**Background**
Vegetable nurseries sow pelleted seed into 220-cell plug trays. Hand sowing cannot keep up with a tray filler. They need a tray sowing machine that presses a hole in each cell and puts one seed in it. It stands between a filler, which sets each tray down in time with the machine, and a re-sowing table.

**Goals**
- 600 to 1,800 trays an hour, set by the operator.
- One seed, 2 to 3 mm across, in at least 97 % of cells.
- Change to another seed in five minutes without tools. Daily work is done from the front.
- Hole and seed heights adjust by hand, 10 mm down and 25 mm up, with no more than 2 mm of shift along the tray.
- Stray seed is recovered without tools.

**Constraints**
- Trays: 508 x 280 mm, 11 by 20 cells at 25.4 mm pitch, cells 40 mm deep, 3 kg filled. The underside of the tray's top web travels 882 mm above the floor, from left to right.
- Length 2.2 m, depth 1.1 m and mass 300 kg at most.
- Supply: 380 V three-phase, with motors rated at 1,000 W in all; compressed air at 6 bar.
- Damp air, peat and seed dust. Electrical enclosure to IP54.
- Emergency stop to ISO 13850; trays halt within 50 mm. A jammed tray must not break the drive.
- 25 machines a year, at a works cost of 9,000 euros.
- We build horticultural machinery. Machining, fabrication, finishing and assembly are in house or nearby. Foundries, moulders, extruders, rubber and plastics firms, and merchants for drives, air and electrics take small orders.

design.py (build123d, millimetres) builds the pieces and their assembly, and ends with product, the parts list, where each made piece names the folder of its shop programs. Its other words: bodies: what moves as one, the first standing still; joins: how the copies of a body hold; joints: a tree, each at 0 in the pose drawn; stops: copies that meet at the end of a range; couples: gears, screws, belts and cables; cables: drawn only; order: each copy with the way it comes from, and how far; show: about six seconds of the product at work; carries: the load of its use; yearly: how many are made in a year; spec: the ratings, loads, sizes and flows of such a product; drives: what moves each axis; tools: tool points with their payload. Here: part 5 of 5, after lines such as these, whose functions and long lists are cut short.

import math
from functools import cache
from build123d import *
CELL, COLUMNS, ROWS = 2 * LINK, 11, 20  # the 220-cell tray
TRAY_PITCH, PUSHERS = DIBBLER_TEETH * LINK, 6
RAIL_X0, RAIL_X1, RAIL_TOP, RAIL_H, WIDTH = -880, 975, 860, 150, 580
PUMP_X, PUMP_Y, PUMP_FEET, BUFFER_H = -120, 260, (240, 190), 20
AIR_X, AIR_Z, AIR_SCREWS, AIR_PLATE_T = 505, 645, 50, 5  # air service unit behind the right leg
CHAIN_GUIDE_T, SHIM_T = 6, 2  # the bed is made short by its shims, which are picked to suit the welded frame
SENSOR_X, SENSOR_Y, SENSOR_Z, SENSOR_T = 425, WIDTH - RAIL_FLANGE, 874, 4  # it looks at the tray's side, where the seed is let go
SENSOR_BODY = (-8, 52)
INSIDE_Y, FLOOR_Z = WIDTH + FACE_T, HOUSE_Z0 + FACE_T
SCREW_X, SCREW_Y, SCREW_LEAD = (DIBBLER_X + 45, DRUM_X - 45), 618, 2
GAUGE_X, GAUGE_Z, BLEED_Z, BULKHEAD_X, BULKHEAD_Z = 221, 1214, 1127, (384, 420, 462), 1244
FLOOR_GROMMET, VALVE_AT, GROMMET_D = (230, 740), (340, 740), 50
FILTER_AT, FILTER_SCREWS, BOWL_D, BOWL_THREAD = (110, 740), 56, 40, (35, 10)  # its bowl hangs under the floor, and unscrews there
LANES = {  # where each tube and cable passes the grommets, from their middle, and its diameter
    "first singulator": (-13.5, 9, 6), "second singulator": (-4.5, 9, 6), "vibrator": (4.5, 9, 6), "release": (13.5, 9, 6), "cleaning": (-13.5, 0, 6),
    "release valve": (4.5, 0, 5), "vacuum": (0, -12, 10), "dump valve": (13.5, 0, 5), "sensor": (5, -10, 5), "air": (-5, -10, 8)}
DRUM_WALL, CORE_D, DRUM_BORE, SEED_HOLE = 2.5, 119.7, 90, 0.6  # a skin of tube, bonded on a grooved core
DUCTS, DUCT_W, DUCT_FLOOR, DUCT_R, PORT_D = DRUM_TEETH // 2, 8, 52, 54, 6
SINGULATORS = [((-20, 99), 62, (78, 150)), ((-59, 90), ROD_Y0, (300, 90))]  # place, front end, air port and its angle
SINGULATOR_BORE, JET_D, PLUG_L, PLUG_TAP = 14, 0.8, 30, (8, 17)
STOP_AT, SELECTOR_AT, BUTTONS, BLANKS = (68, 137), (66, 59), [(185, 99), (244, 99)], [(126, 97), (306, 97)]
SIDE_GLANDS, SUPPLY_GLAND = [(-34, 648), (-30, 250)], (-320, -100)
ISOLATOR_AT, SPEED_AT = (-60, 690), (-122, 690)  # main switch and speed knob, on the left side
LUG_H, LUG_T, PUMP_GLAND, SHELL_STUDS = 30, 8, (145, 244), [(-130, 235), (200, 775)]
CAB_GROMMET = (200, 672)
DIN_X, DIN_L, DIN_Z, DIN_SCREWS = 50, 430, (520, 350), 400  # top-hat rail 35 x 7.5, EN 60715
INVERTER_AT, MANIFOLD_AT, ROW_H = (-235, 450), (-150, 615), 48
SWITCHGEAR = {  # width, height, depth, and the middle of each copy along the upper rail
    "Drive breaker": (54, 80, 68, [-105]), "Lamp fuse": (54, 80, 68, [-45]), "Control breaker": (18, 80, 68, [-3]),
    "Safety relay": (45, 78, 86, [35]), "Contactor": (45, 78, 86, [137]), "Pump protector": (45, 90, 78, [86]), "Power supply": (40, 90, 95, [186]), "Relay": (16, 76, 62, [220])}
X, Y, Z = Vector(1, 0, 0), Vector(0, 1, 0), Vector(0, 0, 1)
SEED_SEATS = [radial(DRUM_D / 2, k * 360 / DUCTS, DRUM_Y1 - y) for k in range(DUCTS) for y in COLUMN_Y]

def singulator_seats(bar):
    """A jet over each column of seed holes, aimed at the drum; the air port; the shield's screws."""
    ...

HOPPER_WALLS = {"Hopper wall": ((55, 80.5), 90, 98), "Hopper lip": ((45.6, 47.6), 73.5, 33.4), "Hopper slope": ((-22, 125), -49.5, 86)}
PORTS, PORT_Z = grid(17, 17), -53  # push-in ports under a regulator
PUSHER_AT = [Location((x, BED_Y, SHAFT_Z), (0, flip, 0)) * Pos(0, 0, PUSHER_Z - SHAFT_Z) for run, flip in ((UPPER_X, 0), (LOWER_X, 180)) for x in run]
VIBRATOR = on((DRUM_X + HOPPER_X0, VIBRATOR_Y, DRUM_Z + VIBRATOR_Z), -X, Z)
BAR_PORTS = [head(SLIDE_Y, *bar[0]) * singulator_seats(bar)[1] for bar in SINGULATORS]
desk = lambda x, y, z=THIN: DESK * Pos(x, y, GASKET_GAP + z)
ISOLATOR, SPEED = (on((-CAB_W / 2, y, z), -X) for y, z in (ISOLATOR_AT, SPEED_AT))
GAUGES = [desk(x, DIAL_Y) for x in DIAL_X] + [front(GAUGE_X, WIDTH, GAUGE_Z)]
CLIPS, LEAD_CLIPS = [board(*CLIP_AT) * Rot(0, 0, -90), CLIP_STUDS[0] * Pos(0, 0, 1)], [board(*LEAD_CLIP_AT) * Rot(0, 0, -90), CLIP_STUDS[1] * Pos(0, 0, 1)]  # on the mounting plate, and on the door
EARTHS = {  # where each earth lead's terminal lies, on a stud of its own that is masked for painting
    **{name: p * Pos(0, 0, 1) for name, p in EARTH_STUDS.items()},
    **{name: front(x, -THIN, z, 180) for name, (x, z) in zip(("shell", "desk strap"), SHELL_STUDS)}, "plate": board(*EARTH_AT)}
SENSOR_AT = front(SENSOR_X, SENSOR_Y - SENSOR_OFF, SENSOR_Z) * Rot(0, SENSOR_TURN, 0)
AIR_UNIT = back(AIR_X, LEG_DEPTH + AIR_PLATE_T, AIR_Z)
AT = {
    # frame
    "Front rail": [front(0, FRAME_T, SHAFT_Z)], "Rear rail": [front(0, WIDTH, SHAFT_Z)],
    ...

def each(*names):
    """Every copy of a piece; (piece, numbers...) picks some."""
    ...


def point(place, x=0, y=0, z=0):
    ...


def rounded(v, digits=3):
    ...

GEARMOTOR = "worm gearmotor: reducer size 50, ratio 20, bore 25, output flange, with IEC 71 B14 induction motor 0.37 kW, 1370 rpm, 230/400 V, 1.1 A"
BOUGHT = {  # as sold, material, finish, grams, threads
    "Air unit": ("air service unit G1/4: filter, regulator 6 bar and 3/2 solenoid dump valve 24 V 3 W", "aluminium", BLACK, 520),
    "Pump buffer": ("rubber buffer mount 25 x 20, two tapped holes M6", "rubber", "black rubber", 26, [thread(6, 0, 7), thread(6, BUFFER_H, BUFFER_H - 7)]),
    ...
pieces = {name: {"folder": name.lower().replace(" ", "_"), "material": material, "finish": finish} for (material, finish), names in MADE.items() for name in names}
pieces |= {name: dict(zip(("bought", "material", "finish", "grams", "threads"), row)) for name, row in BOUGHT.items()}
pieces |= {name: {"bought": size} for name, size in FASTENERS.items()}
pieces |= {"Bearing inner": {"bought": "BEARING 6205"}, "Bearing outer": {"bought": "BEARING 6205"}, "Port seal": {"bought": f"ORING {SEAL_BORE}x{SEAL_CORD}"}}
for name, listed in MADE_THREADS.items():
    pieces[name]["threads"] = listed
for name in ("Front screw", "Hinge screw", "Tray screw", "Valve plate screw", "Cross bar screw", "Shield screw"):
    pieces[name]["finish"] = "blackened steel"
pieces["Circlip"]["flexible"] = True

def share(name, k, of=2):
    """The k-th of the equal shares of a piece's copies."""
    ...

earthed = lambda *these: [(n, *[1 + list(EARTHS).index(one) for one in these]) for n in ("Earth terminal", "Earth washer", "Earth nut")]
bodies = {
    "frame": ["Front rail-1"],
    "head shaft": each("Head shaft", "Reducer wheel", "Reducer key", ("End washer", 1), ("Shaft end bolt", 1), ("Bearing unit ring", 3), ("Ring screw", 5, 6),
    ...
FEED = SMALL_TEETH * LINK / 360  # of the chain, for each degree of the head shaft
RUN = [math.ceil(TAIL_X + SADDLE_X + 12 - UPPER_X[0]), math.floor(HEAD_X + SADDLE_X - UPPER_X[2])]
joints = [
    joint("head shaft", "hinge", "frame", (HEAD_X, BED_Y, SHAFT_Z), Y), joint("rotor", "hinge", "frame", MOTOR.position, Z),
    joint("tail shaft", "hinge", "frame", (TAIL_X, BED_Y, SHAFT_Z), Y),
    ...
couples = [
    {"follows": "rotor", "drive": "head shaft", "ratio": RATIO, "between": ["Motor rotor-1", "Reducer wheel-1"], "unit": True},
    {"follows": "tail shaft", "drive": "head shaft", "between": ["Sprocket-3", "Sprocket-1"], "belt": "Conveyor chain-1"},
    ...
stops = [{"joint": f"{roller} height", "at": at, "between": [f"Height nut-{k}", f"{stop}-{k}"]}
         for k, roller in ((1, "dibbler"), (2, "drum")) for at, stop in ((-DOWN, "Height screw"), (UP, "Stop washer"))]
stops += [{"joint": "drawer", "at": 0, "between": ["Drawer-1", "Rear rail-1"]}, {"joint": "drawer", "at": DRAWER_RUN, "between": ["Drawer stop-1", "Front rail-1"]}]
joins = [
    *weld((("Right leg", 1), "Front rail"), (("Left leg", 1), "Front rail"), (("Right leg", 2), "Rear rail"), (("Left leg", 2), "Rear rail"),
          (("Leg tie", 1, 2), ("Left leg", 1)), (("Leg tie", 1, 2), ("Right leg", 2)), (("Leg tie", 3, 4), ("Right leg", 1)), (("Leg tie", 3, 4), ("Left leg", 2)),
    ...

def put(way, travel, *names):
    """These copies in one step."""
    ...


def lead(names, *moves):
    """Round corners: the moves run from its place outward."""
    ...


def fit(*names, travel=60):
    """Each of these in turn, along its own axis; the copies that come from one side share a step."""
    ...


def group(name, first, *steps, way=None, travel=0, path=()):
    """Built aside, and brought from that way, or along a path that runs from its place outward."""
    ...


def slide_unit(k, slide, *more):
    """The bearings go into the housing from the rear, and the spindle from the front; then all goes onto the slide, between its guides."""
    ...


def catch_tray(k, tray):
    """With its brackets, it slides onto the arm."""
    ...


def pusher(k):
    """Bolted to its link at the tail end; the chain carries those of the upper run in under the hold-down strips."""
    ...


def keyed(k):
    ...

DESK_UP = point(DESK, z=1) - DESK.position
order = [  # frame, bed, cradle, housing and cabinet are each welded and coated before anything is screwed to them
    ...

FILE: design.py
    *put(Y, 60, ("Right leg", 2), ("Left leg", 2)), *put(Z, 60, "Rear rail"), *put(-Y, 20, "Sensor plate"), *put(-Z, 20, "Foot plate"), *fit("Guard nut", travel=10),
    *[s for k in range(1, 5) for s in group(f"foot {k}", ("Foot disc", k), put(Z, 20, ("Foot stem", k)), put(Z, 70, ("Foot nut", k)), way=-Z, travel=60)],
    *group("bed", ("Cross tube", 1), put(-Y, 300, "Chain guide"), put(Y, 320, ("Cross tube", 2)), *[put(-Y, 260, ("Bed strip", k)) for k in (2, 1)],
           *[put(Y, 260, ("Bed strip", k)) for k in (3, 4)], put(-Y, 600, "Drawer runner"), put(Z, 80, "Hold down"),
           put(-Y, 20, ("Bed end plate", 1, 2)), put(Y, 20, ("Bed end plate", 3, 4)), path=[Y * SHIM_T / 2, X * 1760]),
    *lead("Bed shim", X * 60, -Y * 100, Z * 200), *fit("Bed bolt", "Blind grommet", "Tray sensor", "Sensor nut"), *put(Y, 20, "Link plate"), *fit("Link bolt"),
    *group("cradle", ("Cradle beam", 1), put(Y, 40, "Pump bar"), put(Y, 40, ("Cradle beam", 2)), put(-X, 40, ("Cradle post", 1, 2)), put(X, 40, ("Cradle post", 3, 4)),
           put(Z, 40, "Cradle side"), put(Z, 20, "Cradle hanger", "Cabinet lug"), fit("Pump buffer", "Buffer screw"), put(Z, 500, "Vacuum pump"), fit("Pump bolt"), way=-Y, travel=620),
    *fit("Hanger bolt"), *fit("Hanger nut", travel=20), *put(Y, 60, "Air unit"), *fit("Air unit screw"),
    # each shaft goes in through the rails with its key, and through the sprocket that is held between them
    *put(Z, 150, ("Sprocket", 1, 3)), *group("tail shaft", "Tail shaft", keyed(3), way=-Y, travel=680), *group("head shaft", "Head shaft", keyed(1), way=-Y, travel=830),
    *fit(("Key screw", 1, 3), ("Shaft screw", 1, 3)),
    *[s for k, way in ((1, -Y), (2, Y)) for s in group(f"take up {k}", ("Take up plate", k), put(way, 50, ("Bearing unit", k), ("Bearing unit ring", k)),
      fit(*[share(n, k, 3) for n in ("Bearing washer", "Bearing bolt", "Bearing nut")]),
      group(f"jack {k}", ("Jack screw", k), put(X, 40, ("Jack nut", 2 * k - 1)), way=-X, travel=30), put(X, 20, ("Jack nut", 2 * k)), way=way, travel=90)],
    *fit("Take up bolt"), *fit("Take up washer", "Take up nut", travel=20),
    *put(Y, 120, ("Bearing unit", 3), ("Bearing unit ring", 3)), *fit(*[share(n, 3, 3) for n in ("Bearing washer", "Bearing bolt", "Bearing nut")]),
    *put(-Y, 120, "Shaft collar"), *fit("Shaft collar screw", "Ring screw"),
    *keyed(2), *put(Y, 50, ("Sprocket", 2)), *fit(("Key screw", 2), ("Shaft screw", 2), travel=20), *put(Z, 8, "Reducer key"),
    *put(-Y, 150, *[name for name, row in BOUGHT.items() if row[0] == GEARMOTOR]), *fit("Reducer bolt", ("End washer", 1), ("Shaft end bolt", 1), travel=25),
    {"put": each("Conveyor chain"), "in_place": "threaded"}, *[s for k in range(PUSHERS, 0, -1) for s in pusher(k)],
    *group("drawer", "Drawer", fit("Drawer screw", "Drawer knob", travel=20), way=-Y, travel=600), *fit("Drawer stop", "Drawer stop nut", travel=150),
    # drive housing
    *group("housing", "Housing face", fit(("Idler post", 1, 3, 4), "Tensioner post", travel=20), put(Y, 20, "Housing floor"),
           group("pillar", "Idler pillar", put(Y, 50, ("Idler post", 2)), way=Y, travel=220), put(Z, 600, "Housing wrap"), put(Y, 170, "Upper post web", "Lower post web"),
           put(Y, 20, "Cover tab"), fit("Top nut", "Top screw", "Screw bush", "Floor grommet", travel=45), way=Y, travel=150),
    *fit("Long bed bolt", "Housing bolt", travel=240), *lead("Housing nut", -Y * 100, Z * 250),
    *slide_unit(1, "Dibbler slide"), *slide_unit(2, "Drum slide"), *fit("Guide bolt"),
    *group("valve", "Valve plate", fit("Vacuum fitting", "Air fitting", travel=20), way=-Y, travel=600), *fit("Valve plate screw"),
    *[s for k in (1, 2) for s in group(f"height {k}", ("Height screw", k), put(Z, 80, ("Height nut", k)), fit(("Stop washer", k), ("Stop bolt", k), travel=20), path=[Z * 45, Y * 220])],
    *fit("Height nut screw", "Height knob", "Knob pin"), *put(Y, 220, "Vacuum regulator"),
    *[s for names in (["Release valve"], ["Vacuum filter", "Filter bowl"], ["Valve screw"]) for s in lead(names, Z * 80, Y * 120)],
    *[s for k in (1, 2) for s in group(f"arm {k}", ("Support arm", k), put(Y, 30, ("Arm foot", k)), way=-Y, travel=640)], *fit("Arm screw"), *put(-Y, 660, "Hopper rod"),
    *group("first singulator", "First singulator", fit(("Rear plug", 1), ("Clock pin", 1), "Nose plug", "Bar fitting", travel=40), way=-Y, travel=600),
    *group("second singulator", "Second singulator", fit(("Rear plug", 2), ("Clock pin", 2), "End plug", "Blast shield", "Shield screw", "Air elbow", travel=40), way=-Y, travel=660),
    *fit("Bar washer", "Bar screw"),
    *fit("Dibbler wheel", "Drum wheel", "Wheel washer", "Wheel bolt", "Tensioner", "Tensioner bolt"), *put(Y, 150, ("Idler sprocket", 3, 4, 5), ("Idler bearing", 3, 4, 5)),
    *lead([("Idler sprocket", 1, 2), ("Idler bearing", 1, 2)], Y * 50, X * 30, Y * 100), *fit("Idler bolt"),
    {"put": ["Timing chain-1"], "in_place": "threaded"}, *put(Y, 130, "Chain guard"), *fit("Guard screw"),
    *fit("Bulkhead", "Bulkhead nut", travel=30), *put(-Y, 50, "Vacuum gauge", "Vacuum gauge dial", "Vacuum gauge pointer"),
    *fit(("Regulator nut", 5), share("Gauge screw", 5, 5)), *put(Y, 30, "Housing cover"), *fit("Cover screw"),
    # the rollers, the hopper and the catch trays go on from the front; all but the dibbler come off by hand
    *group("dibbler", "Dibbler tube", put(-Y, 30, "Front cross bar"), put(Y, 40, "Rear cross bar"), fit("Cross bar screw", "Dibbler stud", travel=25), way=-Y, travel=560),
    *fit("Dibbler washer", "Dibbler bolt"),
    *group("drum", "Wear disc", fit("Drive pin", "Port seal", "Drum liner", "Tie rod", travel=45),
           group("shell", "Drum core", put(-Y, 580, "Seed drum"), way=-Y, travel=600), fit("Drum cap", "Tie washer", "Tie nut", travel=100), way=-Y, travel=600),
    *fit("Knob sleeve", "Pressure disc", "Drum spring", "Drum knob", travel=110),
    *put(-Y, 560, ("Rod collar", 2)), *fit("Collar screw", travel=15),
    *group("hopper", ("Hopper cheek", 2), *[put(-Y, 20, wall) for wall in HOPPER_WALLS], put(-Y, 20, ("Hopper cheek", 1)),
           put(-Z, 30, "Cheek felt"), put(X, 30, "Lip felt"), put(Z, 30, "Lid strip"),
           group("lid", "Hopper lid", fit("Vibrator bracket", "Bracket screw", "Bracket nut", "Vibrator", "Vibrator screw", "Throttle", travel=20), way=Z, travel=70),
           fit("Lid screw", travel=20), way=-Y, travel=560),
    *put(-Y, 200, ("Rod collar", 1)), *catch_tray(1, "Left catch tray"), *catch_tray(2, "Right catch tray"), *fit("Thumb screw", travel=15),
    # cabinet
    *group("cabinet", "Cabinet shell", group("rim", "Cabinet frame", fit("Desk nut", "Front nut", travel=10), way=-Y, travel=200), put(Y, 20, "Plate standoff", "Shell stud"), way=-Y, travel=60),
    *[s for n in earthed("shell", "desk strap") for k, dz in zip(n[1:], (80, -120)) for s in lead((n[0], k), -Y * 30, Z * dz, -Y * 160)],
    *fit("Cabinet bolt", "Cabinet nut", travel=45),
    *fit("Cabinet grommet", "Small gland", "Large gland", "Supply gland", ("Small gland nut", 1), "Large gland nut", travel=15),
    *lead(("Small gland nut", 2), -Y * 30, Z * 80, -Y * 160), *lead("Supply gland nut", Z * 80, X * 60, -Y * 120),
    *put(-X, 30, "Isolator plate", "Isolator handle"), *put(-X, 60, "Speed control", "Speed knob"), *fit(("Panel nut", 11, 12), travel=50), *lead("Isolator", X * 100, -Z * 100, -Y * 200),
    *group("switchgear", "Mounting plate", fit("Plate nut", "Din rail", "Inverter", "Manifold", ("Earth terminal", 6), ("Earth washer", 6), ("Cable clip", 1), ("Lead clip", 1),
                                               "Rail screw", "Manifold screw", "Terminal row", *SWITCHGEAR), way=-Y, travel=200),
    *fit("Plate screw"),
    *put(-Y, 20, "Front gasket"), *fit("Desk gasket"),
    *group("front", "Cabinet front", put(Y, 20, "Fixed leaf", "Moving leaf"), put(Y, 20, "Door rebate"), fit(("Earth stud", 2)), put(-Y, 30, "Door seal"),
           group("studded door", "Cabinet door", fit(("Earth stud", 3), "Clip stud"), way=-Y, travel=30), fit(("Earth shim", 2, 3), *earthed("front", "door")),
           fit("Hinge screw", "Panel screw", ("Cable clip", 2), ("Lead clip", 2), "Clip nut", "Phase lamp"),
           put(-Y, 40, "Latch body", "Latch insert"), fit(("Panel nut", 7, 8, 9, 10)), way=-Y, travel=60),
    *fit("Front screw"), *lead("Latch cam", Y * 14, Z * 80, Y * 85, X * 20, Z * 330),
    *group("desk", "Control desk", fit(("Earth stud", 1), ("Earth shim", 1), *earthed("desk")), put(-DESK_UP, 50, "Regulator"), fit(("Regulator nut", 1, 2, 3, 4)),
           put(DESK_UP, 60, *[(n, 1, 2, 3, 4) for n in ("Gauge", "Gauge dial", "Gauge pointer")]), fit(("Gauge screw", *range(1, 13)), "Gauge nut"),
           put(DESK_UP, 30, "Stop body", "Stop head"), put(DESK_UP, 30, "Selector body", "Selector handle"), put(DESK_UP, 30, "Button body", "Start key", "Halt key"),
           fit("Blanking plug", ("Panel nut", *range(1, 7))), put(-DESK_UP, 20, "Stop contacts", "Selector contacts", "Button contacts"), way=DESK_UP, travel=80),
    *fit("Desk screw")]

# ---------------------------------------------------------------- cables and tubes
def cable(d, finish, *marks, bend=3.2):
    """Straight runs between the marks, with round corners of so many diameters. A mark is a point on the frame, or (body, point)."""
    marks = [m if len(tuple(m)) == 2 else ("frame", m) for m in marks]
    owners, at = [body for body, _ in marks], [Vector(p) for _, p in marks]
    ways = [(b - a).normalized() for a, b in zip(at, at[1:])]
    through = [(owners[0], at[0], ways[0])]
    for body, p, u, v in zip(owners[1:], at[1:], ways, ways[1:]):
        setback = bend * d * math.tan(math.radians(u.get_angle(v)) / 2)
        through += [(body, p - u * setback, u), (body, p + v * setback, v)]
    through.append((owners[-1], at[-1], ways[-1]))
    return {"d": d, "finish": finish, "through": [[body, rounded(p, 1), rounded(way)] for body, p, way in through]}


def terminal(name, side, dx, y, z):
    """Out of the upper (1) or lower (-1) terminals of a device on the rails, and on to the height z."""
    at, high = AT[name][0].position, SWITCHGEAR[name][1] if name in SWITCHGEAR else ROW_H
    return [(at.X + dx, y, at.Z + side * high / 2), (at.X + dx, y, z)]


def stub(place, x, y, z, *lengths):
    """Out of a port, along the axis of its piece."""
    return [point(place, x, y, z + length) for length in (0, *lengths)]


def leave(lane, y):
    """On that lane's line through the cabinet's grommet."""
    return CAB_GROMMET[0] + LANES[lane][0], y, CAB_GROMMET[1] + LANES[lane][1]


def rise(lane, z):
    """On its line through the housing's grommet."""
    return FLOOR_GROMMET[0] + LANES[lane][0], FLOOR_GROMMET[1] - LANES[lane][1], z


def trunk(lane, y, z):
    """One lane of the tied bundle that runs from y in the cabinet, under the bed, and up to z in the housing."""
    low = rise(lane, TRUNK_Z + LANES[lane][1])
    return [leave(lane, y), leave(lane, 60), (low[0], 200, low[2]), low, rise(lane, z)]


def on_head(*points):
    return [("drum slide", p) for p in points]


def on_door(*points):
    return [("door", p) for p in points]


TRUNK_Z, FLEX, LOOM, TUBE, AIR, EARTH = 620, "black rubber", "grey plastic", "grey plastic", "blue plastic", "green plastic"
DOOR_LOOP = [(235, -78, 411), (235, -78, 360), (245, -125, 360), (245, -125, 445)]  # the door's earth lead hangs slack, for the door's whole swing
link = lambda a, b, d=5: cable(d, LOOM, *a, *b[::-1])
regulator = lambda k, port, length: stub(AT["Regulator"][k], *PORTS[port], PORT_Z, -length)
vacuum = lambda port, length: stub(AT["Vacuum regulator"][0], *PORTS[port], PORT_Z, -length)
release = lambda port, z: [(VALVE_AT[0] + 32 * port, VALVE_AT[1], high) for high in (FLOOR_Z + 45, z)]
filtered = lambda port, z: [(FILTER_AT[0] + 20 * port, FILTER_AT[1], high) for high in (FLOOR_Z + 45, z)]
inverter = lambda side, dx, y, z: [(INVERTER_AT[0] + dx, y, high) for high in (INVERTER_AT[1] + 64 * side, z)]
isolator = lambda y, z: [(point(ISOLATOR, z=-45).X, y, high) for high in (ISOLATOR_AT[1] - 27.5, z)]
manifold = lambda port, length: stub(AT["Manifold"][0], 20 * port - 50, 0, 36, length)
lug = lambda name, length: [point(EARTHS[name], x, 0, 3) for x in (-20 - length, -20)]
clipped = lambda place, *along: [point(place, -11, y, 3.25) for y in along]
lamp = lambda k, length, dx=0: stub(AT["Phase lamp"][k], dx, 0, -40, -length)
bulkhead = lambda k, y: [(BULKHEAD_X[k], y, BULKHEAD_Z), (BULKHEAD_X[k], WIDTH + 20 * (1 if y > WIDTH else -0.8), BULKHEAD_Z)]
# Supply: 380 V three-phase, 5 A, by a 5 x 1.5 mm2 cord through the bottom gland to the terminal row and the main switch, which is worked and padlocked from outside.
# The door opens only with a tool; it, the front and the desk are sealed to IP54.
# Earth, 2.5 mm2: terminal row > mounting plate, shell, front and door; shell > desk; the frame by the cabinet's bolts on masked lands; each motor by its fourth core.
# 380 V: main switch 25 A > drive breaker C6 > inverter 2.2 A, which stays on > 4 x 1.5 mm2 > motor 1.1 A, which has no brake and no encoder.
# 380 V: drive breaker > pump protector 1.6 A > contactor > 4 x 1.5 mm2 > vacuum pump; drive breaker > three 1 A fuses > 0.75 mm2 > one lamp in the door for each phase.
# 24 V, 2.5 A: control breaker C2 > power supply > terminal row > emergency stop, whose two contacts are the channels of the safety relay (3 W). That drops the
#   contactor (5 W), the dump valve (3 W) and the run signal at once, so that the inverter brakes in 0.1 s, or 15 mm; after 0.2 s it opens both safe-torque-off inputs.
# Inverter's control: run and stop from the first double button, and its fault contact, by the terminal row; speed, 22 to 67 Hz, from the knob beside the main switch.
# 24 V: the second double button starts and stops the contactor; tray sensor (30 mA), set to see 80 mm far > relay > release valve (3 W); the selector bypasses the sensor.
# Air, 6 bar, 300 l/min: service unit > manifold > throttle > vibrator; manifold > four regulators, each with its gauge: first and second singulator, release (0.2 bar), cleaning (2.7 bar).
# Vacuum, 25 kPa, 2 l/s: pump > vacuum regulator with its gauge > filter > valve plate and release valve. That valve changes over between two rows, and with no tray
#   under the port it keeps a row on the drum as far as the catch tray; run without trays, the drum empties the hopper there.
cables = [
    cable(11, FLEX, (-50, -292, 5.5), (-290, -140, 5.5), (-500, 10, 5.5), (-470, 10, 110), (*SUPPLY_GLAND, 90), (*SUPPLY_GLAND, 255), *terminal("Terminal row", -1, -72, -52, 255)[::-1]),
    cable(3.5, EARTH, *terminal("Terminal row", -1, -76, -30, 305), (-245, -30, 316), *lug("plate", 25)),
    cable(3.5, EARTH, *terminal("Terminal row", -1, -68, -27, 235), *lug("shell", 30)), cable(3.5, EARTH, *lug("desk strap", 80)[::-1], *lug("desk", 130)),
    cable(3.5, EARTH, *terminal("Terminal row", -1, -56, -45, 275), *lug("front", 40)),
    cable(3.5, EARTH, *terminal("Terminal row", 1, 77, -27, 411), *clipped(LEAD_CLIPS[0], -35, 35), *DOOR_LOOP, *on_door(*clipped(LEAD_CLIPS[1], -50, 50), lug("door", 0)[1])),
    cable(7, LOOM, *terminal("Terminal row", 1, -74, -48, 410), (-170, -48, 410), (-170, -48, 560), *isolator(-48, 560)[::-1]),
    link(isolator(-72, 585), terminal("Drive breaker", 1, -10, -66, 585), 7),
    link(terminal("Drive breaker", 1, 10, -36, 585), terminal("Control breaker", 1, 0, -36, 585), 4),
    link(terminal("Drive breaker", -1, 15, -68, 455), terminal("Lamp fuse", -1, 0, -68, 455)),
    link(terminal("Drive breaker", -1, 0, -58, 438), terminal("Pump protector", -1, 0, -58, 438)),
    cable(5, LOOM, *terminal("Drive breaker", -1, -15, -68, 450), (-185, -76, 450), (-185, -76, 545), *inverter(1, 0, -76, 545)[::-1]),
    link(terminal("Pump protector", 1, 0, -50, 590), terminal("Contactor", 1, 0, -50, 590)),
    link(terminal("Control breaker", -1, 0, -32, 455), terminal("Power supply", -1, -10, -32, 455), 4),
    link(terminal("Safety relay", 1, 0, -80, 592), inverter(1, 20, -105, 575), 4),
    cable(5, LOOM, *terminal("Terminal row", 1, -64, -32, 396), (-140, -32, 396), (-175, -60, 350), *inverter(-1, 20, -60, 350)[::-1]),
    link([(point(SPEED, z=-38).X, SPEED_AT[0], z) for z in (SPEED_AT[1] - 11, 345)], inverter(-1, -20, SPEED_AT[0], 345), 4),
    link(terminal("Power supply", -1, 10, -56, 415), terminal("Terminal row", 1, 62, -56, 415), 4),
    link(terminal("Relay", -1, 0, -32, 400), terminal("Terminal row", 1, 54, -32, 400)),
    *[link(terminal(name, -1, -15, -44, 0)[:1], terminal("Terminal row", 1, SWITCHGEAR[name][3][0] - 15 - DIN_X, -44, 0)[:1], 4) for name in ("Safety relay", "Contactor")],
    # desk and door
    *[cable(5, LOOM, *terminal("Terminal row", -1, 76 - 8 * k, -55, 305 - 8 * k), (290 + 8 * k, -55, 305 - 8 * k), (290 + 8 * k, -55, 560), (290 + 8 * k, y, z),
            *stub(desk(*at), 0, 0, -48, -24)[::-1])
      for k, (at, y, z) in enumerate(((BUTTONS[1], -55, 670), (BUTTONS[0], -68, 690), (STOP_AT, -22, 705), (SELECTOR_AT, -95, 705)))],
    cable(7, LOOM, *terminal("Lamp fuse", 1, 14, -48, 605), (160, -21, 605), point(CLIPS[0], -11, 45, 5), (280, -110, 590), (280, -105, 490),
          *on_door(point(CLIPS[1], -11, 90, 5), point(CLIPS[1], -11, -55, 5), (260, -85, 645), *lamp(2, 45, 5)[::-1])),
    *[cable(4, LOOM, *on_door(*lamp(k, 20, -6), *lamp(k - 1, 20, 6)[::-1])) for k in (1, 2)],
    # motor, pump, valves and sensor
    cable(8, FLEX, *inverter(-1, 0, -100, 235), (335, -100, 235), (335, -100, 560), (335, *SIDE_GLANDS[0]), (432, *SIDE_GLANDS[0]), (436, 80, 570),
          (520, 80, 535), (650, 65, 540), (815, -178, 648), point(AT["Motor gland"][0], z=22)),
    cable(8, FLEX, *terminal("Contactor", -1, 8, -76, PUMP_GLAND[1]), (PUMP_GLAND[0], 80, PUMP_GLAND[1]), (PUMP_GLAND[0], 130, 520), (PUMP_X - 115, 170, 520),
          *stub(AT["Vacuum pump"][0], -115, 0, 200, 72)[::-1]),
    *[cable(5, FLEX, *terminal("Terminal row", -1, 40 - 8 * k, -32, 280 - 7 * k), (255 + 7 * k, -32, 280 - 7 * k), (255 + 7 * k, -32, 600), (255 + 7 * k, -32 - 8 * k, 672), *far)
      for k, far in enumerate((
          [leave("dump valve", -32), leave("dump valve", 60), (AIR_X - 85, 130, AIR_Z), point(AIR_UNIT, -85, 0, 35)],
          [*trunk("release valve", -40, 790), (VALVE_AT[0] + 62, VALVE_AT[1] + 28, 790), (VALVE_AT[0] + 62, VALVE_AT[1], FLOOR_Z + 45)],
          [leave("sensor", -48), leave("sensor", 40), (215, 80, 600), (325, 110, 600), (325, 510, 600), (325, 510, SENSOR_Z), (325, 562, SENSOR_Z),
           *stub(SENSOR_AT, 0, 0, SENSOR_BODY[0], -37)[::-1]]))],
    # air
    cable(13, "orange rubber", (270, 770, 6.5), (490, 310, 6.5), (520, 140, 6.5), *stub(AIR_UNIT, 55, 0, 40, 50)[::-1]),
    cable(8, AIR, point(AIR_UNIT, -50, 0, 40), point(AIR_UNIT, -50, 0, 110), (195, 159, 590), leave("air", 60), leave("air", -95), (MANIFOLD_AT[0] + 50, -105, 668),
          *manifold(5, 43)[::-1]),
    *[cable(6, AIR, *manifold(k, 70 + 7 * k), *regulator(k, 0, 35)[::-1]) for k in range(4)],
    *[cable(4, AIR, *regulator(k, 1, 30), *stub(GAUGES[k], 0, 0, -44, -40)[::-1]) for k in range(4)],
    *[cable(6, TUBE, *start, (0, -60 - 9 * k, 690), *trunk(lane, -60 - 9 * k, BULKHEAD_Z - 40 - 20 * k), *bulkhead(k, rise(lane, 0)[1]))
      for k, (lane, start) in enumerate((("first singulator", regulator(0, 3, 30)), ("second singulator", regulator(1, 3, 30)), ("vibrator", [*manifold(4, 28), (-120, -82, 672)])))],
    cable(6, AIR, *regulator(2, 3, 30), (0, -95, 692), *trunk("release", -95, 770), *release(-1, 770)[::-1]),
    cable(6, AIR, *regulator(3, 2, 45), *trunk("cleaning", -132, 800), (205, 772, 865), (543, 772, 865), (543, 640, 835), *on_head(*stub(AT["Air fitting"][1], 0, 0, 19, 33)[::-1])),
    cable(6, AIR, *release(1, 830), (490, 715, 835), (490, 640, 835), *on_head(*stub(AT["Air fitting"][0], 0, 0, 19, 33)[::-1])),
    cable(6, TUBE, *bulkhead(0, 520)[::-1], (335, 470, 1228), (268, 320, 1190), (228, 290, 1150), (350, 200, 1132), *on_head(*stub(BAR_PORTS[0], 0, 0, 17, 60)[::-1]), bend=6),
    cable(6, TUBE, *bulkhead(1, 530)[::-1], (372, 440, 1210), (336, 350, 1125), *on_head((345, 292, 1085), point(AT["Air elbow"][0], 20, 0, 12)), bend=6),
    cable(6, TUBE, *bulkhead(2, 520)[::-1], (480, 490, 1150), *on_head(point(VIBRATOR, 0, 150, 33), point(AT["Throttle"][0], z=30)), bend=6),
    # vacuum
    cable(10, "clear plastic", *stub(AT["Vacuum pump"][0], 150, 0, 200, 90), rise("vacuum", 540), rise("vacuum", 900), (285, 752, 1020), (285, 735, BLEED_Z), *vacuum(2, 58)[::-1]),
    cable(10, "clear plastic", *filtered(-1, 1000), *vacuum(1, 75)[::-1]),
    cable(10, "clear plastic", *filtered(0, 880), (180, 714, 945), (330, 714, 980), (330, 648, 980), *on_head(*stub(AT["Vacuum fitting"][0], 0, 0, 25, 35)[::-1])),
    cable(6, TUBE, *filtered(1, 790), (180, 772, 825), (VALVE_AT[0], 772, 835), *release(0, 795)[::-1]),
    cable(4, TUBE, *vacuum(3, 15), *stub(GAUGES[4], 0, 0, -44, -28)[::-1])]

heights = lambda mm: {f"{roller} screw": mm * 360 / SCREW_LEAD for roller in ("dibbler", "drum")}
product = {
    "name": "Vacuum drum seeder for plug trays", "yearly": 25, "pieces": pieces, "bodies": bodies, "joins": joins, "joints": joints, "couples": couples, "stops": stops,
    # 2.58 N m through ratio 20 at 75 %; 67 Hz gives 92 rpm, or 1,800 trays an hour
    "drives": [{"joint": "head shaft", "by": ["Motor housing-1", "Motor rotor-1"], "rated": 38, "peak": 58, "speed": 552}],
    "tools": [{"on": "Pusher-2", "at": rounded(point(PUSHER_AT[1], z=40)), "payload_kg": 3}],
    "carries": [{"on": each("Bed strip"), "newtons": 90}],
    "cables": cables, "order": order,
    "show": [{"move": {**heights(20), "head shaft": math.ceil(RUN[0] / FEED)}, "seconds": 1.2}, {"move": heights(-10), "seconds": 1},
             {"move": {"head shaft": math.floor(RUN[1] / FEED)}, "seconds": 4, "steady": True}, {"move": {"drawer": 250}, "seconds": 0.8}],
    "spec": {"grams": 240000, "volts": 380, "watts": 1000,
             "flows": [{"of": "air", "bar": 1, "bore": JET_D, "in": rounded(inlet), "out": rounded(point(AT[name][0] * singulator_seats(bar)[0][0], z=-1))}
                       for name, bar, inlet in zip(("First singulator", "Second singulator"), SINGULATORS, (point(BAR_PORTS[0], z=12), point(AT["Air elbow"][0], 15, 0, 12)))]
             + [{"of": "air", "bar": 0.25, "bore": SEED_HOLE, "in": rounded(point(AT["Seed drum"][0] * SEED_SEATS[DUCTS // 4 * COLUMNS], z=-1)),  # under vacuum
                 "out": rounded(point(AT["Vacuum fitting"][0], z=20))}]}}
